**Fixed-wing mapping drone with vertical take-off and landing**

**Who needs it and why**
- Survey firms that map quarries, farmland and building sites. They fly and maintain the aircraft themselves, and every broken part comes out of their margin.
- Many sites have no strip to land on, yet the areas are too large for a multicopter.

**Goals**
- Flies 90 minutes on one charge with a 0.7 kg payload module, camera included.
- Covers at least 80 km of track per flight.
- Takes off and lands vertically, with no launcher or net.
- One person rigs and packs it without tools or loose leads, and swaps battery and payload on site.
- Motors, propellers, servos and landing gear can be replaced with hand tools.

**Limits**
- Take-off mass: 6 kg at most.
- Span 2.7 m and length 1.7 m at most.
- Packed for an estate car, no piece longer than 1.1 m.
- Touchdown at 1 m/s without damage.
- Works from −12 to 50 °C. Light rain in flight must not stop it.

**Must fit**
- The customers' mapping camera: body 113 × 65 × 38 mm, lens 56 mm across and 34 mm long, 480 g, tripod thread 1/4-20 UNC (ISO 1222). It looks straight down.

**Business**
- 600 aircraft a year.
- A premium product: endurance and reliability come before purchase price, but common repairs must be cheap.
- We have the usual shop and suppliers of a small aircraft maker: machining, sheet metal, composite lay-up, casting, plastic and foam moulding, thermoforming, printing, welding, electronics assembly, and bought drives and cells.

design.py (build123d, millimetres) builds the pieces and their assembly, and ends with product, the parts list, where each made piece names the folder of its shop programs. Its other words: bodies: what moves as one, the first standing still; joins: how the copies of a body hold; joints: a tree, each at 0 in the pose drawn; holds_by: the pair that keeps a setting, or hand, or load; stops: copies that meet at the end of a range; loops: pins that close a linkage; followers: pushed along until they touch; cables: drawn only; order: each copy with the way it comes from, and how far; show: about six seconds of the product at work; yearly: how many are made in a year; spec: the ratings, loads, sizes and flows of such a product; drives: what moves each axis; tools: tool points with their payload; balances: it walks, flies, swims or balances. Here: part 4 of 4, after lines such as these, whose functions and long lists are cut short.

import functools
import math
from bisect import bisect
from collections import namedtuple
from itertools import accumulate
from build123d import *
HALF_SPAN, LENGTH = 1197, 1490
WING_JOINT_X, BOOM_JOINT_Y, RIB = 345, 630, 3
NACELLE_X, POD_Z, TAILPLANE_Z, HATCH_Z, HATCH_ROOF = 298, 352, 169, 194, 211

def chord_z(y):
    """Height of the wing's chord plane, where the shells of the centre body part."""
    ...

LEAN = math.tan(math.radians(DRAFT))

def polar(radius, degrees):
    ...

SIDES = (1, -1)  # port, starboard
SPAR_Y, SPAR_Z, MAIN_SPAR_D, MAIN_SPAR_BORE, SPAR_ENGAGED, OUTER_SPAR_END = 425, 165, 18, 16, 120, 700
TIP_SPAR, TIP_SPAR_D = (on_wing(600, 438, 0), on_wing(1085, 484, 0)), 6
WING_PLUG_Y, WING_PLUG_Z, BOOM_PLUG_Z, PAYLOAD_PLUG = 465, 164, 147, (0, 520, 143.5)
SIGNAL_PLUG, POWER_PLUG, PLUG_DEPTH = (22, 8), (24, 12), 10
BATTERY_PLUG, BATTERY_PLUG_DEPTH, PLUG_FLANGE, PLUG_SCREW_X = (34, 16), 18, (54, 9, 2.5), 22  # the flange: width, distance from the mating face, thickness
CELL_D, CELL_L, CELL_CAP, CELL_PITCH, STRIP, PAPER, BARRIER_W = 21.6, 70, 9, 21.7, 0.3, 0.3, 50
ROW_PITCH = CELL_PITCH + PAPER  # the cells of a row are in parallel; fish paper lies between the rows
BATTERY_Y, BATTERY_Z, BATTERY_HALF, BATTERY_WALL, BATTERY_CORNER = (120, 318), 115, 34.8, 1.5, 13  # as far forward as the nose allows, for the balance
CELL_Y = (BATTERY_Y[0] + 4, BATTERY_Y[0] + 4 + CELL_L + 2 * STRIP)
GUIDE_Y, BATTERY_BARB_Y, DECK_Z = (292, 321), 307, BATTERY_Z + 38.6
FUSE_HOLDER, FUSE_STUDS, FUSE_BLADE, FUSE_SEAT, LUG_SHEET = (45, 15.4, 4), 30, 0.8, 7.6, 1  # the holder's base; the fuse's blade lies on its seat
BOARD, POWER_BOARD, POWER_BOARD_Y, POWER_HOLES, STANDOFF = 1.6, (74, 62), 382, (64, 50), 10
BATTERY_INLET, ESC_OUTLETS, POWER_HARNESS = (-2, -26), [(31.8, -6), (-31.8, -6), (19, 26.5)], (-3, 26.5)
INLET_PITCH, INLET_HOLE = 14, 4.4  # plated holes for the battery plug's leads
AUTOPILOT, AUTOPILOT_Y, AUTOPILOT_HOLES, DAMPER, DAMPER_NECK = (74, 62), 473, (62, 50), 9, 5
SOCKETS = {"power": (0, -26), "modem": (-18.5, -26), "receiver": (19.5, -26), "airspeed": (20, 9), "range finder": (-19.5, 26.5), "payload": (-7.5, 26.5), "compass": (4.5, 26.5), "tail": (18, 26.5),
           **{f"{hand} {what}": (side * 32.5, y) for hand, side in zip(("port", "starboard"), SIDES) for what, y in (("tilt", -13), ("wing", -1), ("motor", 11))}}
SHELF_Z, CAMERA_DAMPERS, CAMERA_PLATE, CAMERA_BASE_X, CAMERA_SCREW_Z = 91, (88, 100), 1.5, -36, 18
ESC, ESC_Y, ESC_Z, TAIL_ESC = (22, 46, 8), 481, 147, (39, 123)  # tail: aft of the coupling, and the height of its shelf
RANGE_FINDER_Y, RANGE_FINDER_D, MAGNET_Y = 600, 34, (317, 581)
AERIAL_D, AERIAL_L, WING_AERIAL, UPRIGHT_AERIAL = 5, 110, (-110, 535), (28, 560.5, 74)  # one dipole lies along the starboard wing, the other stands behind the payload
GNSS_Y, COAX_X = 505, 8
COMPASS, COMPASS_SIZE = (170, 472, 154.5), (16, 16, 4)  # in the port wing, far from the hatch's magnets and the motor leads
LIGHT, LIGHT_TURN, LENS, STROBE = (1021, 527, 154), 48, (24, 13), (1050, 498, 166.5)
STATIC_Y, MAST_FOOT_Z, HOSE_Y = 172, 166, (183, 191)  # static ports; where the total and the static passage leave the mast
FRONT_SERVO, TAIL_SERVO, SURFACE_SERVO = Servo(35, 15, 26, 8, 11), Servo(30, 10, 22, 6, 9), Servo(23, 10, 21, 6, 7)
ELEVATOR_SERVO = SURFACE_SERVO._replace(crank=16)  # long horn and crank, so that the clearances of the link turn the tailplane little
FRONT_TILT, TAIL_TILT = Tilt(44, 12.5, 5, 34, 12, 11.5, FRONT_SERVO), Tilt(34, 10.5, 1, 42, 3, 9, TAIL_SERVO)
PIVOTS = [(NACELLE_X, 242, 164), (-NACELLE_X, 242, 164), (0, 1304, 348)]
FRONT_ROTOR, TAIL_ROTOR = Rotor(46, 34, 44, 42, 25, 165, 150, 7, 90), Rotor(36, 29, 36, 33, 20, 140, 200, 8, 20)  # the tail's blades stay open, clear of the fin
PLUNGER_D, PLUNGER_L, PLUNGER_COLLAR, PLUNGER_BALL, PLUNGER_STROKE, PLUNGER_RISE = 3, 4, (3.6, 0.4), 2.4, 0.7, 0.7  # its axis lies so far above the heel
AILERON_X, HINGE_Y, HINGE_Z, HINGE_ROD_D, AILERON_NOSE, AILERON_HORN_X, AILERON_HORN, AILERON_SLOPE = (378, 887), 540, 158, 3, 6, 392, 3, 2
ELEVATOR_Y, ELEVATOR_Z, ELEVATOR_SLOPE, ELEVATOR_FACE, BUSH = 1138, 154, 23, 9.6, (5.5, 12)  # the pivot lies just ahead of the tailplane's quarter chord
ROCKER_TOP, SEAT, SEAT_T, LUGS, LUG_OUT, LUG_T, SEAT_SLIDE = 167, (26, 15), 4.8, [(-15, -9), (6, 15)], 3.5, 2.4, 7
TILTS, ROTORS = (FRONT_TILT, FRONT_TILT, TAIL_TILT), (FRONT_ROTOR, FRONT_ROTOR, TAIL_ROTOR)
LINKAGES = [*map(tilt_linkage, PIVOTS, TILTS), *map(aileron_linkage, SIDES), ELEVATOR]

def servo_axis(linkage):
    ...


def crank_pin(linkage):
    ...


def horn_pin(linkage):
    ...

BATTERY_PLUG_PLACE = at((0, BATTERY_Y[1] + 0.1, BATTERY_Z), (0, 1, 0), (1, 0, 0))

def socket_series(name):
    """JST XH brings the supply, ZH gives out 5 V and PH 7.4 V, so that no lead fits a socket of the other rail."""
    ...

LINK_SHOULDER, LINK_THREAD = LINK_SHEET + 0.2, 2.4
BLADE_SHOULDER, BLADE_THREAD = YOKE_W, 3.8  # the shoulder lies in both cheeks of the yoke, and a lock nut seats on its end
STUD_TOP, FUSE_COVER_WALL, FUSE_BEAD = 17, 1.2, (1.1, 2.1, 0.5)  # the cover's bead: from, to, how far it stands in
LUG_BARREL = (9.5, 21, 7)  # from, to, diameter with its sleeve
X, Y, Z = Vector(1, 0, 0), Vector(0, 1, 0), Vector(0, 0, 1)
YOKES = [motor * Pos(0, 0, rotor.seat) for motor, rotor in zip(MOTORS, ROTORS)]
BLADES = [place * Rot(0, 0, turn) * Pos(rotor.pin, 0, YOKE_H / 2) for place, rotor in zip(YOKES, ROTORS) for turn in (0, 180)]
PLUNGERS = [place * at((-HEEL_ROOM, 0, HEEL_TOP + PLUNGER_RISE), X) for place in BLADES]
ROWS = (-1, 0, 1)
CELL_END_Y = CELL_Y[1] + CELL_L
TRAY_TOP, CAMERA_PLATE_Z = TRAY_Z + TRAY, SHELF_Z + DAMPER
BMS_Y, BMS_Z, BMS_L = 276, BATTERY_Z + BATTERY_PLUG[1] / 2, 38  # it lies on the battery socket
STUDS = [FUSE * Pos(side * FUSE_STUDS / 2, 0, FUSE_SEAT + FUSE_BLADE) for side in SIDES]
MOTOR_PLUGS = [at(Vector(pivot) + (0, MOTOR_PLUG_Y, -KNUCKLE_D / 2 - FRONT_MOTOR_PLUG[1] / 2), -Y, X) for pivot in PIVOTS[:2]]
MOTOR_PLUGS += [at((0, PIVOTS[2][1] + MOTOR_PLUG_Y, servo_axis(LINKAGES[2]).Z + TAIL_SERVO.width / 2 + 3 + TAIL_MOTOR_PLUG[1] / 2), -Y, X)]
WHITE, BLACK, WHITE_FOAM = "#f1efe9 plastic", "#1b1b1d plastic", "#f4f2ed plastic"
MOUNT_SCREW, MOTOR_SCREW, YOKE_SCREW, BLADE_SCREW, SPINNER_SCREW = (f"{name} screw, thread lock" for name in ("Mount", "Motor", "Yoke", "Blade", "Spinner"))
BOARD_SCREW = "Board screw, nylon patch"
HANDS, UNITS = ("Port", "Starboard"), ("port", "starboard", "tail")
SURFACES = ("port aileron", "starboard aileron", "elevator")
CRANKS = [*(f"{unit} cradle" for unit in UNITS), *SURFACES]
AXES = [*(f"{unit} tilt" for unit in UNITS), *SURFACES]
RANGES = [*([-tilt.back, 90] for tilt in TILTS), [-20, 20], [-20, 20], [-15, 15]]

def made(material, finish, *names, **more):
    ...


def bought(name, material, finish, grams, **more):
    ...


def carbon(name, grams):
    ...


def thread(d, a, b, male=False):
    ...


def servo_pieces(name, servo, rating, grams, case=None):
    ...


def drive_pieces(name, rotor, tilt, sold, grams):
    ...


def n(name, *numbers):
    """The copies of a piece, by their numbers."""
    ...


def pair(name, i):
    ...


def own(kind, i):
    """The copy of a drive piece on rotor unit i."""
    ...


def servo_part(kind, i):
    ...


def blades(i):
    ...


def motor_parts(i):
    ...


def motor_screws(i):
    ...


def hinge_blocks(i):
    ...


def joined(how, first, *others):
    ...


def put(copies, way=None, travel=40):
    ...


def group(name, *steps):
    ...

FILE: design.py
def servo_steps(i):
    way = LINKAGES[i].normal
    return [put([servo_part("case", i), servo_part("output", i)], way, 40), put(pair("Servo screw", i), way, 20)]


def link_steps(i):
    return [put(f"Link-{i + 1}", LINKAGES[i].normal, 15), put(pair("Link screw", i), LINKAGES[i].normal, 15)]


def pin_steps(i):
    return [put(f"Pivot pin-{i + 1}", X, 30), put(f"E-clip-{i + 1}", -Z, 25)]


def tilt_unit(i):
    rings = [put([f"Bearing outer ring-{k}", f"Bearing inner ring-{k}"], X * side, 15) for k, side in zip((2 * i + 1, 2 * i + 2), SIDES)]
    return group(AXES[i], put(own("tilt housing", i)), *rings, *servo_steps(i), put(own("fork", i), Z, 30), *pin_steps(i), *link_steps(i),
                 put(own("motor socket", i), Z if i == 2 else -Z, 15))


def motor_steps(i):
    """A motor on its mount, with leads and plug, is one spare part."""
    unit = UNITS[i]
    return [group(f"{unit} motor", put(motor_parts(i)), put(own("motor mount", i), -Z, 20), put([*motor_screws(i), f"Lead bush-{i + 1}"], -Z, 20)), put(f"@{unit} motor", Z, 30),
            *[put(copy, X * side, 20) for copy, side in zip(pair(MOUNT_SCREW, i), SIDES)], put(own("motor plug", i), -Y, 8)]


def propeller_steps(i):
    unit, (first, second) = UNITS[i], pair(BLADE_SCREW, i)
    plungers = [put([f"Plunger body-{k}", f"Plunger ball-{k}"], X * side, 16) for k, side in zip((2 * i + 1, 2 * i + 2), SIDES)]
    nuts = [put(copy, -Y * side, 10) for copy, side in zip(pair("Blade nut", i), (1, -1))]
    return [group(f"{unit} propeller", put(own("yoke", i)), *plungers, *[put(copy, X * side, 15) for copy, side in zip(blades(i), SIDES)], put(first, Y, 25), put(second, -Y, 25), *nuts), put(f"@{unit} propeller", Z, 45),
            put(pair(YOKE_SCREW, i), Z, 40), put(own("spinner", i), Z, 50), put(f"{SPINNER_SCREW}-{i + 1}", Z, 20)]


def group_cells(g):
    return n("Cell", *range(3 * g + 1, 3 * g + 4))


def cell_row(r):
    """Each group of three gets its insulator and strips with both ends free; the two groups then meet strip to strip."""
    steps = []
    for g, inward in ((r, Y), (r + 3, -Y)):
        first, second, third = group_cells(g)
        end = [put(f"Cell strip-{END_STRIPS[g]}", -inward, 10)] if g in END_STRIPS else []
        steps += [group(f"cell group {g + 1}", put(first), put(second, X, 10), put(third, X, 10), put(f"Cell insulator-{g + 1}", Y * (1 if ROWS[r] else -1), 10), put(f"Cell strip-{g + 1}", inward, 10), *end),
                  put(f"@cell group {g + 1}", Y if g > 2 else None, 10)]
    return group(f"cell row {r + 1}", *steps)


END_STRIPS = {2: 7, 3: 8}  # the pack's negative and positive strip, by their groups


def wing_steps(i):
    hand, k, out, run = HANDS[i], i + 1, X * SIDES[i], (TIP_SPAR[1] - TIP_SPAR[0]).normalized()
    inner, middle, outer = hinge_blocks(i)
    light = ("Red", "Green")[i]
    return [group(f"{hand} wing", put(f"{hand} wing lower shell-1"),
                  group(f"{hand} root", put(f"{hand} root rib-1"), put(f"Outer spar-{k}", out, 150), put(f"Torsion pin-{k}", -out, 30), put(f"Signal plug-{k}", out, 25), put(f"Wing latch-{k}", out, 25),
                        put(f"{hand} spar splice-1", out, 110), put(f"Tip spar-{k}", (SIDES[i] * run.X, run.Y, run.Z), 110)), put(f"@{hand} root", Z),
                  group(f"{hand} aileron drive", put(f"Hinge rod-{k}"), put(middle, out, 280), put(inner, -out, 40), put(f"Aileron horn-{k}", -out, 40), put(f"{hand} aileron-1", -Z, 30), put(outer, out, 20),
                        group(f"{hand} aileron servo", put(f"Servo frame-{k}"), *servo_steps(3 + i)), put(f"@{hand} aileron servo", Z, 30), *link_steps(3 + i)), put(f"@{hand} aileron drive", Z),
                  put(f"{hand} wing upper shell-1", Z), put(f"{hand} servo cover-1", Z, 15), put(f"Strobe-{k}", Z, 15), put(f"{light} light board-1", -Z, 15), put(f"{light} lens-1", -Z, 25)),
            put(f"@{hand} wing", out, 140)]


def cable(d, finish, *points):
    """Points lie on the airframe unless a body's name stands first."""
    bodies = [p[0] if isinstance(p[0], str) else "airframe" for p in points]
    places = [Vector(p[-3:]) for p in points]
    legs = [(b - a).normalized() for a, b in zip(places, places[1:])]
    ways = [(a + b).normalized() for a, b in zip([legs[0], *legs], [*legs, legs[-1]])]
    return {"d": d, "finish": f"{finish} rubber", "through": [[body, list(place), list(way)] for body, place, way in zip(bodies, places, ways)]}


def twin(d, finish, across, *points):
    """A lead and its black return, side by side."""
    return [cable(d, colour, *[tuple(Vector(p) + across * side * 0.55 * d) for p in points]) for colour, side in zip((finish, "black"), SIDES)]


def phases(d, *points):
    """The three leads of a motor, laid close in a triangle."""
    leads = []
    for degrees in (0, 120, 240):
        shifted, (u, v) = [], polar(0.6 * d, degrees)
        for body, place, way in cable(d, "grey", *points)["through"]:
            up = Vector(way).cross(X).normalized()
            shifted.append((body, *(Vector(place) + up * u + up.cross(Vector(way)) * v)))
        leads.append(cable(d, "grey", *shifted))
    return leads


def past_pivot(i, *points):
    """Points about a tilt's pivot; those above it are tied to the cradle. The leads cross beside the axis, so tilting bends them and asks no more length."""
    return [(CRANKS[i] if z > 0 else "airframe", *(Vector(PIVOTS[i]) + (x, y, z))) for x, y, z in points]


GROOVE, INLET_Y = CELL_PITCH / 2, POWER_BOARD_Y + BATTERY_INLET[1]
POWER_TOP, PILOT_TOP, PLUG_TOP = TRAY_TOP + STANDOFF + BOARD, TRAY_TOP + DAMPER + BOARD, {"XT60": 16, "XT30": 10.6, "XH": 7, "PH": 6, "ZH": 4.5}


def on_power(place, dx=0, dy=0, kind="XT30"):
    """The last two points of a lead that comes down into a socket of the power board."""
    return [(place[0] + dx, POWER_BOARD_Y + place[1] + dy, POWER_TOP + PLUG_TOP[kind] + up) for up in (5, 0)]


def along_cells(x, start, z):
    """A straight run in a groove between the cells, to their aft end."""
    return [(x, y, z) for y in (start, start + 6, CELL_END_Y - 4, CELL_END_Y + 2)]


def on_pilot(name):
    x, y = SOCKETS[name]
    return [(x, AUTOPILOT_Y + y, PILOT_TOP + PLUG_TOP[socket_series(name)] + up) for up in (5, 0)]


def in_pack(*points):
    """Points with their height from the pack's middle."""
    return [(x, y, BATTERY_Z + z) for x, y, z in points]


def on_plug(place, depth, x=0):
    """Two points of a lead that runs straight into the back of a plug (depth above 0) or socket."""
    return [tuple((place * Pos(x, 0, depth + math.copysign(out, depth))).position) for out in (5, 0)]


def to_controller(x):
    """Under the main spar and in an arch down into a front speed controller; the arch pays out when that is lowered."""
    return [(x, y, z) for y, z in ((SPAR_Y, 151.5), (435, 153.5), (440, 161), (443, 169), (450, 173), (457.5, 169), (460.3, 162), (460.3, ESC_Z + ESC[2]))]


TAIL_ESC_END = BOOM_JOINT_Y + RIB + TAIL_ESC[0] + ESC[1] / 2


def from_tail_controller(x0, x1):
    """One turn of slack, so that the controller can be drawn out through the coupling and unplugged."""
    turn = [(x0 + (x1 - x0) * k / 8, 765 + y, 139 + z) for k in range(9) for y, z in [polar(13, 45 * k - 90)]]
    return [(x0, TAIL_ESC_END, 126), (x0, 740, 126), *turn]


def to_tail_controller(x, z):
    """From the boom plug aft in a long bight, for the same reason."""
    return [(x, BOOM_JOINT_Y + PLUG_DEPTH, BOOM_PLUG_Z), (x, 720, BOOM_PLUG_Z + 3), (x, 732, BOOM_PLUG_Z), (x, 737, 139), (x, 732, z + 2), (x, 720, z), (x, TAIL_ESC_END, z)]


TAIL_RUN = [(5, 810, 124), (5, 870, 122), (5, ELEVATOR_Y - 70, 121.5), (4.5, ELEVATOR_Y - 32, 121.5), (9, ELEVATOR_Y - 16, 120.5), (9, ELEVATOR_Y + 16, 120.5), (4, 1230, 121), (3, 1300, 122), (2, 1332, 126), (2, 1348, 150), (1, 1364, 300), (0, 1366, 330)]

def side_cables(i):
    s, x, hand = SIDES[i], PIVOTS[i][0], UNITS[i]
    handed = lambda *points: [(s * a, b, c) for a, b, c in points]
    feeds = [cable(2.4, colour, *on_power(ESC_OUTLETS[i], dy=7.2 * k - 3.6, kind="XT60")[::-1],
                   *handed((40, 375 + 7 * k, 183), (50, 381 + 6 * k, 176), (62, 386 + 4 * k, 169), (250, 386 + 4 * k, 168), (276, 388 + 3 * k, 164), (291.5 - 2.6 * k, 402, 153), *to_controller(291.5 - 2.6 * k)))
             for k, colour in enumerate(("red", "black"))]
    return [*feeds,
            *phases(2.4, *to_controller(x + 3 * s)[::-1], (x + 3, 370, 151.8), (x + 3, 328, 151.8), *on_plug(MOTOR_PLUGS[i], -PLUG_DEPTH)),
            *phases(2.4, *on_plug(MOTOR_PLUGS[i], PLUG_DEPTH)[::-1],
                    *past_pivot(i, (-4, 32, -11.3), (-9, 22, -9.8), (-12.4, 12, -8), (-14, 4, -4.5), (-14.2, 1.5, 6), (-12.6, 7, 15), (-8.4, 13, 24), (-8.8, 15, 33), (-12.2, 16.4, 42), (-12.4, 16.4, 48))),
            *twin(1.2, "red", X, *to_controller(x - 2.6 * s)[::-1], (x - 5.3, 352, 152), (x - 5.3, 328, 152), (x - 11, 323, 157), (x - 13, 319, 164)),
            cable(1.6, "orange", (x - 10, 319, 164), (x - 8, 322, 157), (x - 2.5, 328, 152), (x - 2.5, 352, 152),
                  *handed((288, 370, 158), (270, 380, 165), (240, 394, 167), (62, 396, 168), (42, 404, 176), (34, 425, 180), (32.5, 450, 174)), *on_pilot(f"{hand} tilt")),
            cable(1.6, "white", *handed((292, 500, ESC_Z + ESC[2]), (292, 502, 166), (288, 510, 170), (282, 509, 164), (270, 500, 162), (240, 490, 163), (70, 484, 165), (44, 484, 170)), *on_pilot(f"{hand} motor")),
            cable(3, "black", *handed((WING_JOINT_X - PLUG_DEPTH, WING_PLUG_Y, WING_PLUG_Z), (80, WING_PLUG_Y, WING_PLUG_Z), (44, 470, 171)), *on_pilot(f"{hand} wing")),
            *twin(1.2, "orange", Z, *handed((WING_JOINT_X + PLUG_DEPTH, 462, 163), (366, 457, 162), (377, 449, 162), (410, 448.5, 162), (417, 453, 162), (417.6, 464, 161), (415, 469, 160), (412, 473, 160))),
            *twin(1.1, "red", Y, *handed((WING_JOINT_X + PLUG_DEPTH, 458, 163), (365, 452, 162), (377, 444, 162), (400, 443.5, 162), (428, 445, 162), (500, 490, 161), (575, 498, 159.5), (785, 498, 159.5), (985, 498, 159.5),
                                        (1006, 498.4, 159.5), (1014, 504, 159), (1018.8, 523.6, 158.8), (LIGHT[0] - 1, *LIGHT[1:]))),
            cable(2.4, "white", *handed((LIGHT[0] + 1.4, LIGHT[1] + 1, LIGHT[2]), (1022, 525, 158.4), (1021.6, 518, 159), (1021, 503, 159), (1026, 498.2, 159.6), (1040, 498, 160), (1047, 498, 161), STROBE)),
            cable(1.4, "black", *AERIAL_LEADS[i], *handed((41, 470, 179), (40, 425, 183), (37, 345, 179)), (-18 + 6 * s, 330, DECK_Z + 12), (-18 + 6 * s, 320, DECK_Z + 4))]


AERIAL_LEADS = [[(*UPRIGHT_AERIAL[:2], UPRIGHT_AERIAL[2] + AERIAL_L - 2), (30, 550, 180), (38, 522, 178)],
                [(*WING_AERIAL, chord_z(WING_AERIAL[1])), (-64, WING_AERIAL[1], 157.5), (-56, WING_AERIAL[1], 158), (-44, 522, 166)]]
LUG_END = [tuple((place * Pos(0, -LUG_BARREL[1], LUG_SHEET / 2)).position) for place in STUDS]

product = {
    "name": "Tilt-rotor fixed-wing VTOL mapping drone",
    "yearly": 600,
    "balances": True,  # it flies; on the ground it leans back 5 degrees and stands on both legs and the tail pad
    "pieces": {
        **made("foam", WHITE_FOAM, "Lower body shell", "Upper body shell", "Avionics hatch", "Payload shell", "Tailplane", "Elevator cover",
               *(f"{hand} {kind}" for hand in HANDS for kind in ("wing lower shell", "wing upper shell", "aileron", "rear shell"))),
        **made("foam", "#2c2d30 plastic", "Nose"),
        **made("PA6-GF30", WHITE, *(f"{hand} {kind} rib" for hand in HANDS for kind in ("joint", "root")), "Boom coupling", "Hinge block"),
        **made("PA6-GF30", BLACK, "Port leg", "Starboard leg", "Battery guide", "Body coupling", "Payload bracket"),
        **made("PA12", WHITE, "Pitot mast", "Tail pad", "Port servo cover", "Starboard servo cover", "Wing latch", "Boom latch", "Release button", "Left cowl", "Right cowl", "Pod cover"),
        **made("PA12", "#b9b7b2 plastic", "Controller cover"),
        **made("PA12", BLACK, "Spar node", "Cross node", "Tray lug", "Corner node", "Servo frame", "Elevator bracket", "Tailplane rocker", "Tailplane socket",
               "Port battery release", "Starboard battery release", "Battery hanger", "Port spar splice", "Starboard spar splice"),
        **drive_pieces("Front", FRONT_ROTOR, FRONT_TILT, "brushless outrunner motor 4018, 600 KV, 22 V, 700 W, shaft 5", 135),
        **drive_pieces("Tail", TAIL_ROTOR, TAIL_TILT, "brushless outrunner motor 3013, 450 KV, 22 V, 350 W, shaft 5", 72),
        **made("stainless spring steel 301", "stainless steel", "Pitot tube", "Link"), **made("stainless steel 303", "stainless steel", "Pivot pin"),
        **made("aluminium 5052-H32", "aluminium", "Aileron horn", threads=[thread(2, (0, SURFACE_SERVO.crank, 0), (0, SURFACE_SERVO.crank, AILERON_HORN))]),
        **made("aluminium 5052-H32", "aluminium", "Camera plate"), **made("ABS", BLACK, "Avionics tray", "Rain cover"), **made("PC-ABS V0", BLACK, "Battery shell"),
        **made("copper", "copper", "Cell strip", "Cell bridge"), **made("FR4", "green plastic", "Power board", "Autopilot board"),
        **made("FR4", "black plastic", "Red light board", "Green light board"),
        "Red lens": {"folder": "light_lens", "material": "PC", "finish": "#c8201a plastic"},
        "Green lens": {"folder": "light_lens", "material": "PC", "finish": "#1c8a3c plastic"},
        "Main spar": carbon("carbon tube 18 x 16 x 689", 55), "Outer spar": carbon("carbon tube 16 x 14 x 475, ground to 15.9", 34), "Tip spar": carbon("carbon tube 6 x 4 x 487", 12),
        "Torsion pin": carbon("carbon rod 6 x 40", 2), "Nacelle beam": carbon("carbon tube 16 x 14 x 85", 6), "Longeron": carbon("carbon tube 8 x 6 x 425", 14),
        "Boom tube": carbon("carbon tube 22 x 20 x 812", 82), "Fin spar": carbon("carbon tube 10 x 8 x 244", 11), "Tailplane rod": carbon("carbon rod 4 x 430", 8),
        "Hinge rod": carbon("carbon rod 3 x 515, ground h8", 6),
        "Port propeller blade": carbon("folding propeller blade 13 x 6, left hand, root 8, pin 3", 9),
        "Starboard propeller blade": carbon("folding propeller blade 13 x 6, right hand, root 8, pin 3", 9),
        "Tail propeller blade": carbon("folding propeller blade 11 x 8, right hand, root 8, pin 3, with 20 degree stop", 8),
        **servo_pieces("Front", FRONT_SERVO, 1.6, 40), **servo_pieces("Tail", TAIL_SERVO, 0.9, 22), **servo_pieces("Surface", SURFACE_SERVO, 0.45, 14),
        **servo_pieces("Elevator", ELEVATOR_SERVO, 0.45, 14, case="Surface"),
        "Bearing outer ring": bought("flanged ball bearing F694ZZ 4 x 11 x 4, wide inner ring", "stainless steel", "stainless steel", 1.5),
        "Bearing inner ring": bought("flanged ball bearing F694ZZ 4 x 11 x 4, wide inner ring", "stainless steel", "stainless steel", 0.4),
        "Pivot bush": bought("polymer plain bush 4 x 5.5 x 12", "acetal (POM)", "grey plastic", 0.2), "Threaded insert": {"bought": "INSERT M2x3"},
        "Plunger body": bought("ball plunger 3 x 4, smooth, to press in, 1.7 to 3.5 N", "stainless steel", "stainless steel", 0.1),
        "Plunger ball": bought("ball plunger 3 x 4, smooth, to press in, 1.7 to 3.5 N", "stainless steel", "stainless steel", 0.06),
        "Seat pad": bought("self-adhesive microcellular polyurethane pad 20 x 10 x 3, 60 kPa at a third of its thickness", "foam", "black rubber", 0.2),
        "E-clip": {"bought": "DIN6799 3.2"}, "Magnet": {"bought": "MAGNET 8x3"},
        MOUNT_SCREW: {"bought": "ISO7380 M3x8"}, MOTOR_SCREW: {"bought": "ISO7380 M3x6"}, BOARD_SCREW: {"bought": "ISO7380 M3x6"},
        YOKE_SCREW: {"bought": "ISO4762 M3x12"}, SPINNER_SCREW: {"bought": "ISO4762 M3x8", "finish": "blackened steel"},
        "Servo screw": {"bought": "TAPPING 2.2x6.5"}, "Tray screw": {"bought": "TAPPING 2.9x9.5"}, "Plug screw": {"bought": "TAPPING 2.9x9.5"},
        "Cowl screw": {"bought": "TAPPING 2.9x13"}, "Pod cover screw": {"bought": "TAPPING 2.2x6.5"}, "Fuse nut": {"bought": "ISO7040 M5"},
        "Link screw": bought("shoulder screw 3 x 1.7, M2, hardened, nickel plated, with thread lock", "alloy steel", "nickel", 0.4, threads=[thread(2, (0, 0, 0), (0, 0, -LINK_THREAD), True)]),
        BLADE_SCREW: bought("shoulder screw 3 x 14, M2, grade 10.9, black zinc-nickel", "alloy steel", "blackened steel", 1.1, threads=[thread(2, (0, 0, 0), (0, 0, -BLADE_THREAD), True)]),
        "Blade nut": {"bought": "ISO10511 M2", "finish": "blackened steel"},
        "Camera screw": bought("button head screw 1/4-20 x 1/4, with nylon patch", "stainless steel", "stainless steel", 3, threads=[thread(6.35, (0, 0, 0), (0, 0, -6.35), True)]),
        "Standoff": bought("hexagon standoff M3 x 10, female", "aluminium", "aluminium", 0.5, threads=[thread(3, (0, 0, 0), (0, 0, STANDOFF))]),
        "Damper": bought("vibration damping ball 11 x 9, push-in", "silicone rubber", "blue rubber", 0.8),
        "Lead bush": bought("cable bush 5.4 x 7 x 2.4, push-in", "rubber", "black rubber", 0.1),
        "Cell": bought("lithium-ion cell 21700, 3.6 V, 4 Ah, 45 A", "steel can", "#3a7bc8 plastic", 67),
        "Cell insulator": bought("self-adhesive insulating rings for 21700 cells, strip of 3, 0.3 thick", "fish paper", "#4f7a58 plastic", 0.3),
        "Cell barrier": bought("self-adhesive insulating tape 50 x 0.3, 140 long", "fish paper", "#4f7a58 plastic", 2.4),
        "Bridge insulator": bought("self-adhesive insulating pad 59 x 38 x 0.3, notched", "fish paper", "#4f7a58 plastic", 0.8),
        "Lead liner": bought("self-adhesive insulating tape 12 x 0.3, 80 long", "fish paper", "#4f7a58 plastic", 0.3),
        "Pack fuse": bought("MIDI fuse 150 A, 32 V", "PA6 and tinned copper", "white plastic", 4),
        "Fuse holder": bought("MIDI fuse holder 200 A, two M5 studs", "PBT-GF30 V0", BLACK, 11,
                              threads=[thread(5, (side * FUSE_STUDS / 2, 0, STUD_TOP), (side * FUSE_STUDS / 2, 0, FUSE_SEAT), True) for side in SIDES]),
        "Fuse cover": bought("snap-on insulating cover for a MIDI fuse holder", "PC V0", "#c8201a plastic", 4),
        "Ring lug": bought("insulated ring lug M5 for 10 AWG", "tinned copper", "yellow plastic", 2),
        # Plugs are drawn with one row of equal pins, and electronic modules as plain blocks
        "Battery management board": bought("battery management board for a 6S3P pack of 21.6 V, 12 Ah, 259 Wh: 130 A protection, output switch with pre-charge, balancing, thermistor", "FR4", "green plastic", 32),
        "Battery socket": bought("battery connector socket, anti-spark, 2 x 110 A and 180 A at peak, presence contact, keyed, contacts floating", "PA6 and brass", "black plastic", 16),
        "Battery plug": bought("battery connector plug, anti-spark, 2 x 110 A and 180 A at peak, presence contact, keyed, screw flange, side entry of the leads", "PA6 and brass", "black plastic", 19),
        "Front motor socket": bought("connector socket MR60, 3 x 30 A and 60 A at peak, keyed", "PA6 and brass", "yellow plastic", 3.5),
        "Front motor plug": bought("connector plug MR60, 3 x 30 A and 60 A at peak, keyed", "PA6 and brass", "yellow plastic", 3.5),
        "Tail motor socket": bought("connector socket MR30, 3 x 15 A and 30 A at peak, keyed", "PA6 and brass", "yellow plastic", 1.2),
        "Tail motor plug": bought("connector plug MR30, 3 x 15 A and 30 A at peak, keyed", "PA6 and brass", "yellow plastic", 1.2),
        "Power socket": bought("power connector socket, 2 x 90 A and signal contacts, keyed, contacts floating", "PA6 and brass", "yellow plastic", 7),
        "Power plug": bought("power connector plug, 2 x 90 A and signal contacts, keyed", "PA6 and brass", "yellow plastic", 8),
        "Signal socket": bought("connector socket, 6 pins, 10 A, keyed", "PA6 and brass", "green plastic", 2),
        "Signal plug": bought("connector plug, 6 pins, 10 A, keyed", "PA6 and brass", "green plastic", 2),
        "Speed controller": bought("brushless speed controller 6S, 50 A, with brake, heat plate, 7.4 V 5 A servo regulator and sockets for all its leads", "aluminium", "aluminium", 28),
        "Radio modem": bought("radio modem 2.4 GHz with ADS-B receiver, 5 V, 2 W", "FR4 and tinplate", "steel", 16),
        "Radio antenna": bought("sleeve dipole antenna 2.4 GHz", "plastic", BLACK, 4),
        "GNSS receiver": bought("GNSS receiver L1/L2 with event input, 5 V, 0.5 W", "FR4 and tinplate", "steel", 10),
        "GNSS antenna": bought("active GNSS patch antenna 35 x 35", "ceramic", "#c9b48a plastic", 26),
        "Compass": bought("magnetometer module, I2C", "FR4", "blue plastic", 2),
        "Airspeed sensor": bought("differential pressure sensor module with two hose ports, I2C", "FR4 and plastic", "blue plastic", 4),
        "Range finder": bought("laser range finder 12 m, 5 V, 0.4 W", "plastic", BLACK, 14),
        "Strobe": bought("anti-collision strobe LED 7.4 V, 1 W", "PC", "clear", 2),
        "Camera": bought("mapping camera 42 MP, 35 mm lens, 7.4 V, 4 W", "magnesium and glass", BLACK, 480,
                         threads=[thread(6.35, (CAMERA_BASE_X, 0, CAMERA_SCREW_Z - CAMERA_PLATE), (CAMERA_BASE_X + 6.5, 0, CAMERA_SCREW_Z - CAMERA_PLATE))]),
    },
    "bodies": {
        "airframe": ["Lower body shell-1"],
        **{CRANKS[i]: [own("fork", i), own("motor mount", i), *motor_parts(i)[:2], *motor_screws(i), *pair(MOUNT_SCREW, i), *pair("Bearing inner ring", i),
                       f"Pivot pin-{i + 1}", f"E-clip-{i + 1}", f"Link screw-{2 * i + 1}", f"Lead bush-{i + 1}"] for i in range(3)},
        **{f"{UNITS[i]} rotor": [own("motor bell", i), own("yoke", i), own("spinner", i), f"{SPINNER_SCREW}-{i + 1}", *pair(YOKE_SCREW, i), *pair(BLADE_SCREW, i), *pair("Blade nut", i), *pair("Plunger body", i)] for i in range(3)},
        **{f"{UNITS[k // 2]} ball {k % 2 + 1}": [f"Plunger ball-{k + 1}"] for k in range(6)},
        **{f"{UNITS[i]} blade {k + 1}": [copy] for i in range(3) for k, copy in enumerate(blades(i))},
        **{SURFACES[i]: [f"{HANDS[i]} aileron-1", f"Hinge rod-{i + 1}", f"Aileron horn-{i + 1}", f"Link screw-{2 * i + 7}"] for i in range(2)},
        "elevator": ["Tailplane-1", "Tailplane rod-1", "Tailplane socket-1", "Seat pad-1", "Tailplane rocker-1", "Threaded insert-1", "Pivot pin-4", "E-clip-4", "Link screw-11"],
        **{f"{axis} link": [f"Link-{i + 1}"] for i, axis in enumerate(AXES)},
        **{f"{axis} horn": [servo_part("output", i), f"Link screw-{2 * i + 2}"] for i, axis in enumerate(AXES)},
    },
    # Structure is bonded with epoxy, in jigs that hold the tilt and elevator pivots, the couplings and the tray's lugs on pins.
    # Legs, tail pad, lenses, radio modules, wing servo frames, speed controllers and the covers of these two and of the elevator are set in silicone that peels; cowls and pod cover are screwed
    "joins": [
        *joined("glue", "Lower body shell-1", "Upper body shell-1", "Main spar-1", "Battery guide-1", "Body coupling-1", "Range finder-1", "Compass-1", *n("Controller cover", 1, 2), *n("Radio antenna", 1, 2),
                "Port joint rib-1", "Starboard joint rib-1", *n("Front tilt housing", 1, 2)),
        *joined("glue", "Upper body shell-1", "Pitot mast-1", *n("Magnet", 1, 2)), *joined("glue", "Pitot mast-1", "Pitot tube-1"),
        *joined("glue", "Avionics hatch-1", *n("Magnet", 3, 4), "GNSS antenna-1", "Rain cover-1"), ["Magnet-1", "Magnet-3", "magnet"], ["Magnet-2", "Magnet-4", "magnet"],
        *joined("glue", "Main spar-1", *n("Spar node", 1, 2), *n("Cross node", 1, 2), "Port joint rib-1", "Starboard joint rib-1"),
        *joined("glue", "Battery guide-1", *(f"{hand} {kind}-1" for hand in HANDS for kind in ("leg", "battery release")), "Radio modem-1", "GNSS receiver-1", "Airspeed sensor-1"),
        *[entry for i, hand in enumerate(HANDS) for entry in (
            *joined("glue", f"Nacelle beam-{i + 1}", f"Spar node-{i + 1}", f"Front tilt housing-{i + 1}"),
            *joined("glue", f"Longeron-{i + 1}", f"Cross node-{i + 1}", *pair("Tray lug", i), "Battery hanger-1", "Battery guide-1", "Body coupling-1"),
            *joined("glue", f"{hand} spar splice-1", f"Outer spar-{i + 1}", f"Tip spar-{i + 1}"),
            *joined("glue", f"{hand} joint rib-1", f"Signal socket-{i + 1}"), [f"Wing latch-{i + 1}", f"{hand} joint rib-1", "snap"],
            *joined("glue", f"{hand} root rib-1", f"Outer spar-{i + 1}", f"Torsion pin-{i + 1}", f"Signal plug-{i + 1}", f"Wing latch-{i + 1}"),
            *joined("glue", f"{hand} wing lower shell-1", f"{hand} wing upper shell-1", f"{hand} root rib-1", f"Outer spar-{i + 1}", f"Tip spar-{i + 1}", f"Servo frame-{i + 1}", *hinge_blocks(i),
                    f"{('Red', 'Green')[i]} light board-1", f"{('Red', 'Green')[i]} lens-1"),
            *joined("glue", f"{hand} wing upper shell-1", f"{hand} servo cover-1", f"Strobe-{i + 1}"),
            *joined("glue", f"{hand} aileron-1", f"Hinge rod-{i + 1}", f"Aileron horn-{i + 1}"), [f"Hinge rod-{i + 1}", f"Aileron horn-{i + 1}", "glue"],
            *joined("glue", f"{hand} rear shell-1", "Boom tube-1", "Boom coupling-1", "Fin spar-1", "Tail pad-1"),
            [f"Payload bracket-{i + 1}", "Payload shell-1", "glue"], [f"Payload bracket-{i + 1}", f"Cross node-{i + 1}", "snap"],
            *joined("glue", f"Battery shell-{i + 1}", "Nose-1", *n("Cell", *range(3 - 2 * i, 19, 3)), "Battery management board-1", "Battery socket-1", "Fuse holder-1"), [f"Battery shell-{i + 1}", "Battery guide-1", "snap"],
            [f"Release button-{i + 1}", f"{hand} battery release-1", "glue"], [f"Controller cover-{i + 1}", f"Speed controller-{i + 1}", "glue"])],
        *[entry for i in range(3) for entry in ([own("motor socket", i), own("tilt housing", i), "glue"], [own("motor plug", i), own("motor socket", i), "press"])],
        ["Battery shell-1", "Battery shell-2", "glue"], ["Port rear shell-1", "Starboard rear shell-1", "glue"],
        ["Elevator cover-1", "Port rear shell-1", "glue"], ["Battery socket-1", "Battery management board-1", "glue"], ["Fuse cover-1", "Fuse holder-1", "snap"], ["Bridge insulator-1", "Cell bridge-2", "glue"],
        *joined("glue", "Lead liner-1", *n("Cell", 17, 18)),
        # Strips that lie back to back are laser-welded along their edges, where these stand free between the cans
        *[entry for g in range(6) for entry in (*joined("weld", f"Cell strip-{g + 1}", *group_cells(g)), *joined("glue", f"Cell insulator-{g + 1}", *group_cells(g)))],
        *[[f"Cell strip-{g + 1}", f"Cell strip-{g + 4}", "weld"] for g in range(3)], *[entry for g, k in END_STRIPS.items() for entry in joined("weld", f"Cell strip-{k}", *group_cells(g))],
        *joined("weld", "Cell bridge-1", *n("Cell", *range(1, 7))), *joined("weld", "Cell bridge-2", *n("Cell", *range(13, 19))),
        *[entry for r in range(2) for g in (r, r + 1, r + 3, r + 4) for entry in joined("glue", f"Cell barrier-{r + 1}", *group_cells(g))],
        *joined("glue", "Boom tube-1", "Boom coupling-1", "Elevator bracket-1", "Corner node-1"), *joined("glue", "Fin spar-1", "Corner node-1", "Tail tilt housing-1"),
        *joined("glue", "Boom coupling-1", "Power plug-1", "Speed controller-3", "Boom latch-1", "Torsion pin-3"), ["Body coupling-1", "Power socket-1", "glue"], ["Boom latch-1", "Body coupling-1", "snap"],
        ["Pivot bush-1", "Elevator bracket-1", "press"], ["Pivot pin-4", "Tailplane rocker-1", "press"], ["Seat pad-1", "Tailplane socket-1", "glue"],
        ["Threaded insert-1", "Tailplane rocker-1", "press"],  # knurled, and melted in hot
        *joined("glue", "Tailplane-1", "Tailplane rod-1", "Tailplane socket-1"), ["Tailplane socket-1", "Tailplane rocker-1", "snap"],
        *[[ring, own("tilt housing", i), "press"] for i in range(3) for ring in pair("Bearing outer ring", i)],
        *[[f"Lead bush-{i + 1}", own("motor mount", i), "press"] for i in range(3)], *[[copy, own("yoke", i), "press"] for i in range(3) for copy in pair("Plunger body", i)],
        ["Avionics tray-1", "Signal socket-3", "glue"], ["Payload shell-1", "Signal plug-3", "glue"],
        *joined("snap", "Avionics tray-1", *n("Damper", 1, 2, 3, 4)), *joined("snap", "Autopilot board-1", *n("Damper", 1, 2, 3, 4)),
        *joined("snap", "Payload bracket-1", *n("Damper", 5, 6)), *joined("snap", "Payload bracket-2", *n("Damper", 7, 8)), *joined("snap", "Camera plate-1", *n("Damper", 5, 6, 7, 8)),
    ],
    "joints": [
        *[joint for axis, crank, linkage, reach in zip(AXES, CRANKS, LINKAGES, RANGES) for joint in (
            {"name": axis, "type": "hinge", "on": "airframe", "moves": crank, "at": list(linkage.pivot - linkage.normal * (0 if "aileron" in axis else 10)), "axis": list(X), "range": reach},
            {"name": f"{axis} link", "type": "hinge", "on": crank, "moves": f"{axis} link", "at": list(crank_pin(linkage)), "axis": list(X)},
            {"name": f"{axis} servo", "type": "hinge", "on": "airframe", "moves": f"{axis} horn", "at": list(servo_axis(linkage)), "axis": list(X)})],
        *[{"name": f"{unit} rotor", "type": "hinge", "on": f"{unit} cradle", "moves": f"{unit} rotor", "at": list(place.position), "axis": list(Z)} for unit, place in zip(UNITS, YOKES)],
        *[{"name": f"{UNITS[k // 2]} fold {k % 2 + 1}", "type": "hinge", "on": f"{UNITS[k // 2]} rotor", "moves": f"{UNITS[k // 2]} blade {k % 2 + 1}", "at": list(place.position),
           "axis": list(Y * SIDES[k % 2]), "range": [0, ROTORS[k // 2].fold], "holds_by": [f"Plunger ball-{k + 1}", blades(k // 2)[k % 2]]} for k, place in enumerate(BLADES)],
        *[{"name": f"{UNITS[k // 2]} detent {k % 2 + 1}", "type": "slide", "on": f"{UNITS[k // 2]} rotor", "moves": f"{UNITS[k // 2]} ball {k % 2 + 1}", "at": list(place.position),
           "axis": list(X * -SIDES[k % 2]), "range": [-0.03, PLUNGER_STROKE - 0.03]} for k, place in enumerate(PLUNGERS)],
    ],
    "followers": [{"joint": f"{UNITS[k // 2]} detent {k % 2 + 1}", "between": [f"Plunger ball-{k + 1}", blades(k // 2)[k % 2]], "toward": -1} for k in range(6)],
    "loops": [{"between": [f"{axis} link", f"{axis} horn"], "at": list(horn_pin(linkage)), "axis": list(X)} for axis, linkage in zip(AXES, LINKAGES)],
    "stops": [*[{"joint": AXES[i], "at": end, "between": [own("fork", i), own("tilt housing", i)]} for i in range(3) for end in RANGES[i]],
              *[{"joint": f"{UNITS[i]} fold {k + 1}", "at": end, "between": [copy, own("yoke", i)]} for i in range(3) for k, copy in enumerate(blades(i)) for end in (0, ROTORS[i].fold)]],
    "drives": [
        *[{"joint": axis, "by": [servo_part("case", i), servo_part("output", i)], "rated": peak / 2, "peak": peak, "speed": speed}
          for i, (axis, (peak, speed)) in enumerate(zip(AXES, [(1.6, 330), (1.6, 330), (0.9, 330), (0.45, 400), (0.45, 400), (0.45, 400)]))],
        *[{"joint": f"{unit} rotor", "by": motor_parts(i)[1:], "rated": rated, "peak": peak, "speed": 6 * rpm}
          for i, (unit, (rated, peak, rpm)) in enumerate(zip(UNITS, [(0.5, 0.75, 9500), (0.5, 0.75, 9500), (0.25, 0.38, 8000)]))],
    ],
    "tools": [{"on": "Camera-1", "at": [0, SPAR_Y, CAMERA_PLATE_Z], "payload_kg": 0.7}],  # the rated load is the whole compartment, the camera as drawn included
    # Rails. Battery: 6S3P, 21.6 V, 43 A in hover; with every drive at its peak on a pack sagged to 19 V, 46 + 46 + 20 A and 5 A for the rest, 117 A. The cells give 135 A, the cut-off is 130 A, the fuse 150 A, the plug 180 A at peak, the sensor reads to 160 A.
    # 10 AWG leads run through fuse, management board and battery plug, which comes out with the power board. The pack's output is dead until 3 s after the plug's presence contact closes, and then rises through its pre-charge; pulling it isolates everything.
    # Motors: battery volts from the power board by 16 AWG pairs to the three speed controllers (50 A): in front by XT60, 18 A in hover and 46 A at peak, to the tail by XT30, 7 A and 20 A.
    # Three leads go on to each motor by a plug beside its tilt servo, 16 AWG and MR60 in front, 18 AWG and MR30 at the tail; the autopilot arms the controllers by their signal leads.
    # Tilt servos: 7.4 V, 2.1 A at stall (tail 1.2 A), each from the 5 A regulator of its own speed controller; their leads from the autopilot carry signal and ground only.
    # Surface servos, lights and camera: 7.4 V, 3.1 A with all three stalled, from the power board's 5 A converter by way of the autopilot's sockets and the wing, boom and payload plugs. Each servo holds its own position sensor.
    # Avionics: 5 V, 3 A, to the autopilot, and from its JST ZH sockets (1 A; those for 7.4 V are PH) to modem (0.4 A), GNSS receiver, compass, airspeed sensor and range finder. The stop is on the pilot's radio.
    # A lead of three or more cores is drawn as one sheath or as a pair, without the plug at its end
    "cables": [
        *side_cables(0), *side_cables(1),
        cable(5, "red", (-GROOVE, CELL_END_Y + STRIP, BATTERY_Z - ROW_PITCH - 2), (-GROOVE - 2, 273, LUG_END[1][2]), LUG_END[1]),
        cable(5, "red", LUG_END[0], *in_pack((15, 273, -21), (13, 269.5, -13), (10, 273, -4), (7, 284, 0)), *on_plug(BATTERY_PLUG_PLACE, -BATTERY_PLUG_DEPTH, 7)),
        cable(5, "black", *in_pack((GROOVE, CELL_Y[0] - STRIP, 27), *along_cells(GROOVE, CELL_Y[0] + 6, 30.8), (GROOVE, 280, 26), (GROOVE, 286, 16))),
        cable(5, "black", *in_pack((-16, 281, 8), (-13, 284, 2), (-8, 290, 0)), *on_plug(BATTERY_PLUG_PLACE, -BATTERY_PLUG_DEPTH, -7)),
        *[cable(1, "yellow", *in_pack(*points)) for points in (  # balance leads, from the three pairs of middle strips, the two bridges and the positive strip, which also feeds the board
            [(-GROOVE, CELL_Y[1], 26.5), *along_cells(-GROOVE, CELL_Y[1] + 9, 30.5), (-GROOVE, 277, 26), (-GROOVE, 282, 16)],
            [(-GROOVE, CELL_Y[1], -5), *along_cells(-GROOVE, CELL_Y[1] + 9, -9.5), (-22, 275, -4), (-25, 280, 8)],
            [(-GROOVE, CELL_Y[1], -26.5), *along_cells(-GROOVE, CELL_Y[1] + 9, -30.5), (-23, 276, -24), (-27, 288, 8)],
            [*along_cells(GROOVE, CELL_Y[0], -9.5), (22, 271, -6), (26, 280, 8)],
            [(-27, CELL_END_Y + STRIP, 12), (-27, BMS_Y, 12)],
            [(26, CELL_END_Y + STRIP, -ROW_PITCH), (26, 276, -18), (27, 288, 8)])],
        cable(1, "white", *in_pack((0, 292, 8), (0, 295, 4.5), (0, 300, 4))),  # presence contact
        *[cable(5, colour, (x, INLET_Y - 31, BATTERY_Z + BATTERY_PLUG[1] / 2), (x, INLET_Y - 31, 150), *[(BATTERY_INLET[0] + x, INLET_Y - 15.5 + y, POWER_TOP + 6 + z) for y, z in (polar(15.5, 180 - 45 * k) for k in range(5))],
                (BATTERY_INLET[0] + x, INLET_Y, POWER_TOP)) for x, colour in ((INLET_PITCH / 2, "red"), (-INLET_PITCH / 2, "black"))],
        *[cable(2.4, colour, *on_power(ESC_OUTLETS[2], x)[::-1], (14 + x, 425, 180), (10 + x, 500, 180), (x, 560, 168), (2 * x, 600, BOOM_PLUG_Z + 4), (2 * x, BOOM_JOINT_Y - PLUG_DEPTH, BOOM_PLUG_Z))
          for x, colour in ((2.5, "red"), (-2.5, "black"))],
        *[cable(2.4, colour, *to_tail_controller(x, 129.5)) for x, colour in ((9.5, "red"), (-9.5, "black"))], cable(1.6, "white", *to_tail_controller(2.5, 129.5)),
        cable(3, "black", *on_power(POWER_HARNESS, kind="XH")[::-1], (-2, 414, 177), (-1, 425, 179), (0, 438, 175), *on_pilot("power")),
        cable(2.4, "orange", *on_pilot("tail")[::-1], (18, 510, 170), (14, 535, 163), (8, 590, 157), (0, BOOM_JOINT_Y - PLUG_DEPTH, BOOM_PLUG_Z)),
        *phases(2, *from_tail_controller(-5, -16), (-13, 800, 123), (-9, 860, 120.5), (-9, 1170, 120.5), (-6, 1230, 121), (-2, 1300, 122), (-1, 1328, 127), (-1, 1341, 150), (-1, 1372, 300), (-1.5, 1374, 328),
                (-4, 1377, 336), (-9, 1382, 342), (-10, 1383.5, 352), (-6, 1381, 360), *on_plug(MOTOR_PLUGS[2], -PLUG_DEPTH)),
        *phases(2, *on_plug(MOTOR_PLUGS[2], PLUG_DEPTH)[::-1], (-6, 1342, 360), (-10, 1334, 353), (-11.5, 1325, 345),
                *past_pivot(2, (-12, 12, -4.2), (-13.2, 5, -2), (-13.5, 2, 5), (-11.8, 7.5, 11.5), (-8.8, 12.6, 18), (-8.6, 12.8, 29), (-8.8, 12.8, 38))),
        *twin(1.2, "red", X, *from_tail_controller(6, 12), *TAIL_RUN, (-4, 1367, 337), (-9, 1371, 341), (-11, 1374, 344)),
        cable(1.2, "orange", (0, BOOM_JOINT_Y + PLUG_DEPTH, BOOM_PLUG_Z), (0, 740, 141), *[(x, y - 1.4 * (z > 140), z + 1.4) for x, y, z in TAIL_RUN], (-4, 1365, 338), (-10, 1368, 341.5), (-12, 1371, 344)),
        *twin(1.2, "orange", X, (-3, BOOM_JOINT_Y + PLUG_DEPTH, BOOM_PLUG_Z), (-2, 740, 143), (-3, 810, 127), (-4, 870, 123.5),
              *[(x, ELEVATOR_Y + y, z) for x, y, z in ((-5, -100, 124), (-8, -76, 124.5), (-11, -68, 131), (-11, -63, 134))]),
        cable(2.4, "black", *on_pilot("payload")[::-1], (-4, 512, 169), (0, PAYLOAD_PLUG[1], 162), (0, PAYLOAD_PLUG[1], PAYLOAD_PLUG[2] + PLUG_DEPTH)),
        cable(2.4, "black", (0, PAYLOAD_PLUG[1] - 4, 137), (0, 500, 135), (0, SPAR_Y + 56.5, 128)),
        *twin(1.2, "white", X, *on_pilot("range finder")[::-1], (-22, 512, 169), (-24, 545, 162), (-24, 566, 150), (-24, 576, 130), (-23, 586, 105), (-10, RANGE_FINDER_Y, 87)),
        cable(2.4, "white", (COMPASS[0] - 4, COMPASS[1], COMPASS[2] + 4), (150, 475, 161), (70, 490, 163), (44, 496, 170), (18, 500, 175), *on_pilot("compass")),
        cable(1.4, "black", (COAX_X, GNSS_Y, HATCH_ROOF - 8), (COAX_X, GNSS_Y, HATCH_Z - 2), (10, 513, 184), (12, 545, 183), (2, 558, 183), (-8, 545, 184), (-4, 500, 185),  # this bight lets the hatch lift
              (10, 475, 185), (20, 455, 183), (22, 425, 184), (22, 345, 176), (20, 328, DECK_Z + 8), (18, 320, DECK_Z + 3.5)),
        *[lead for start, x, name in (((-26, 310, DECK_Z + 7), -20, "modem"), ((26, 310, DECK_Z + 7), 26, "receiver"), ((16, 284, DECK_Z + 9), 14, "airspeed"))
          for lead in twin(1.2, "white", X, start, (start[0], start[1] + 14, DECK_Z + 18), (x, 350, 181), (x, 425, 185), (x, 440, 178), *on_pilot(name))],
        *[cable(3, "clear", (0, y, MAST_FOOT_Z), (x, y + 9, 162), (x, 222, 162), (6 + 2 * x, 255, 160), (12 + 2 * x, 270, DECK_Z + 4.5)) for x, y in zip((-1.7, 1.7), HOSE_Y)],  # total and static hose, bonded into the mast
    ],
    "order": [
        put("Lower body shell-1"), put([*n("Radio antenna", 1, 2), "Compass-1"], Z, 90), put("Range finder-1", -Z),
        *[step for k in (1, 2) for step in (group(f"controller {k}", put(f"Controller cover-{k}"), put(f"Speed controller-{k}", Z, 15)), put(f"@controller {k}", -Z, 25))],
        group("frame", put("Main spar-1"),
              *[step for i, side in enumerate(SIDES) for step in (
                  put(f"Cross node-{i + 1}", X * side, 320), put(f"Spar node-{i + 1}", X * side, 70), put(f"Nacelle beam-{i + 1}", -Y), tilt_unit(i), put(f"@{AXES[i]}", -Y),
                  put(f"Longeron-{i + 1}", Y, 260), put(f"Tray lug-{2 * i + 1}", -Y, 180), put(f"Tray lug-{2 * i + 2}", Y, 120))],
              put("Battery guide-1", -Y, 150), put("Battery hanger-1", -Y, 20), *[{"put": [f"{hand} battery release-1"], "path": [[1.5 * side, 0, 0], [0, 50, 0]]} for hand, side in zip(HANDS, SIDES)],
              put("Body coupling-1", Y), put("Battery plug-1", Y, 20), put(n("Plug screw", 1, 2), Y, 15), put("Power socket-1", -Y, 20), put(["Radio modem-1", "GNSS receiver-1", "Airspeed sensor-1"], Z),
              group("avionics", put("Avionics tray-1"), put("Signal socket-3", Z, 20), put(n("Standoff", 1, 2, 3, 4), Z, 20), put(n(BOARD_SCREW, 1, 2, 3, 4), -Z, 20), put("Power board-1", Z, 20),
                    put(n(BOARD_SCREW, 5, 6, 7, 8), Z, 20), put(n("Damper", 1, 2, 3, 4), Z, 20), put("Autopilot board-1", Z, 20)),
              put("@avionics", -Z, 60), put(n("Tray screw", 1, 2, 3, 4), -Z, 30)),
        put("@frame", Z, 120),
        *[step for i, hand in enumerate(HANDS) for step in (group(f"{hand} joint", put(f"{hand} joint rib-1"), put(f"Signal socket-{i + 1}", X * SIDES[i], 20)), put(f"@{hand} joint", X * SIDES[i]))],
        *motor_steps(0), *motor_steps(1),
        # Motors, servos, boards and wing sockets are plugged in and tried before the upper shell is bonded on; the mast's hoses are then pushed on their sensor from the battery bay
        group("top", put("Upper body shell-1"), put(n("Magnet", 1, 2), Z, 20), put("Pitot mast-1", Z), put("Pitot tube-1", -Y, 35)), put("@top", Z, 90),
        *[step for k in (1, 2) for step in (put(f"Left cowl-{k}", X, 35), put(f"Right cowl-{k}", -X, 35), put(pair("Cowl screw", k - 1), -X, 35))],
        put(["Port leg-1", "Starboard leg-1"], -Z, 70), put("Release button-1", X, 20), put("Release button-2", -X, 20),
        group("hatch", put("Avionics hatch-1"), put([*n("Magnet", 3, 4), "GNSS antenna-1"], -Z, 30), put("Rain cover-1", -Z, 10)), put("@hatch", Z),

        group("rear fuselage", put("Boom tube-1"),
              group("elevator drive", put("Elevator bracket-1"), put("Pivot bush-1", X, 20), *servo_steps(5),
                    group("rocker", put("Tailplane rocker-1"), put("Threaded insert-1", X, 10)), put("@rocker", Z, 30), *pin_steps(3), *link_steps(5)), put("@elevator drive", Y, 320),
              put("Boom coupling-1", -Y, 140), put("Torsion pin-3", -Y, 30), put("Power plug-1", -Y, 20), put("Boom latch-1", Y, 25),
              put("Speed controller-3", (0, -1, LEAN), 75), put("Corner node-1", Y), put("Fin spar-1", Z), tilt_unit(2), put(f"@{AXES[2]}", Z), *motor_steps(2),
              # The tail's drives are tried through the boom plug before its shells are bonded
              put("Port rear shell-1", X, 70), put("Starboard rear shell-1", -X, 70), put("Tail pad-1", -Z, 20), put(["Elevator cover-1", "Pod cover-1"], X, 30), put("Pod cover screw-1", X, 30)),
        put("@rear fuselage", Y, 80), *propeller_steps(0), *propeller_steps(1), *propeller_steps(2),
        group("tailplane", put("Tailplane-1"), put("Tailplane rod-1", -Z, 20), put("Tailplane socket-1", -Z, 20), put("Seat pad-1", -Z, 20)), {"put": ["@tailplane"], "path": [[0, -SEAT_SLIDE, 0], [0, 0, 20]]},
        *wing_steps(0), *wing_steps(1),
        group("payload", put("Payload shell-1"), put("Signal plug-3", Z, 20), put(n("Payload bracket", 1, 2), Z, 70), put(n("Damper", 5, 6, 7, 8), Z, 70),
              group("camera", put("Camera plate-1"), put("Camera-1", Z, 50), put("Camera screw-1", -X, 20)), put("@camera", Z, 100)), put("@payload", -Z, 110),
        group("battery", put("Battery shell-1"),
              group("cells", cell_row(0), put("@cell row 1"), *[step for r in (1, 2) for step in (put(f"Cell barrier-{r}", Z, 10), cell_row(r), put(f"@cell row {r + 1}", Z, 30))],
                    put("Cell bridge-1", -Y, 10), put("Cell bridge-2", Y, 10), put("Bridge insulator-1", Y, 10), put("Lead liner-1", Z, 10)), put("@cells", -X, 50),
              group("fuse", put("Fuse holder-1"), put("Pack fuse-1", Z, 20), put(n("Ring lug", 1, 2), Z, 20), put(n("Fuse nut", 1, 2), Z, 20), put("Fuse cover-1", Z, 25)), put("@fuse", -X, 50),
              put("Battery socket-1", -X, 50), put("Battery management board-1", -X, 50), put("Battery shell-2", -X), put("Nose-1", -Y, 180)), put("@battery", -Y, 240),
    ],
    "show": [
        {"move": {"port rotor": -720, "starboard rotor": 720, "tail rotor": 720}, "seconds": 1.2, "steady": True},
        {"move": {"port rotor": -1080, "starboard rotor": 1080, "tail rotor": 1080, "port tilt": -10, "starboard tilt": 10}, "seconds": 0.6, "steady": True},
        {"move": {"port rotor": -2160, "starboard rotor": 2160, "tail rotor": 2160, "port tilt": 90, "starboard tilt": 90, "tail tilt": 90}, "seconds": 1.8, "steady": True},
        {"move": {"tail rotor": 2700, **{f"{unit} fold {k}": 85 for unit in UNITS[:2] for k in (1, 2)}}, "seconds": 0.9, "steady": True},
        {"move": {"tail rotor": 3180, "port aileron": 20, "starboard aileron": -20, "elevator": 12}, "seconds": 0.8, "steady": True},
        {"move": {"tail rotor": 3660, "port aileron": -20, "starboard aileron": 20, "elevator": -12}, "seconds": 0.8, "steady": True},
    ],
    "spec": {"grams": 5000, "size": [2 * HALF_SPAN, LENGTH, None], "volts": 21.6, "watts": 150, "run_hours": 1.5, "use": "outdoor", "celsius": [-12, 50]},  # watts: the mean of a flight; hover takes 930
}
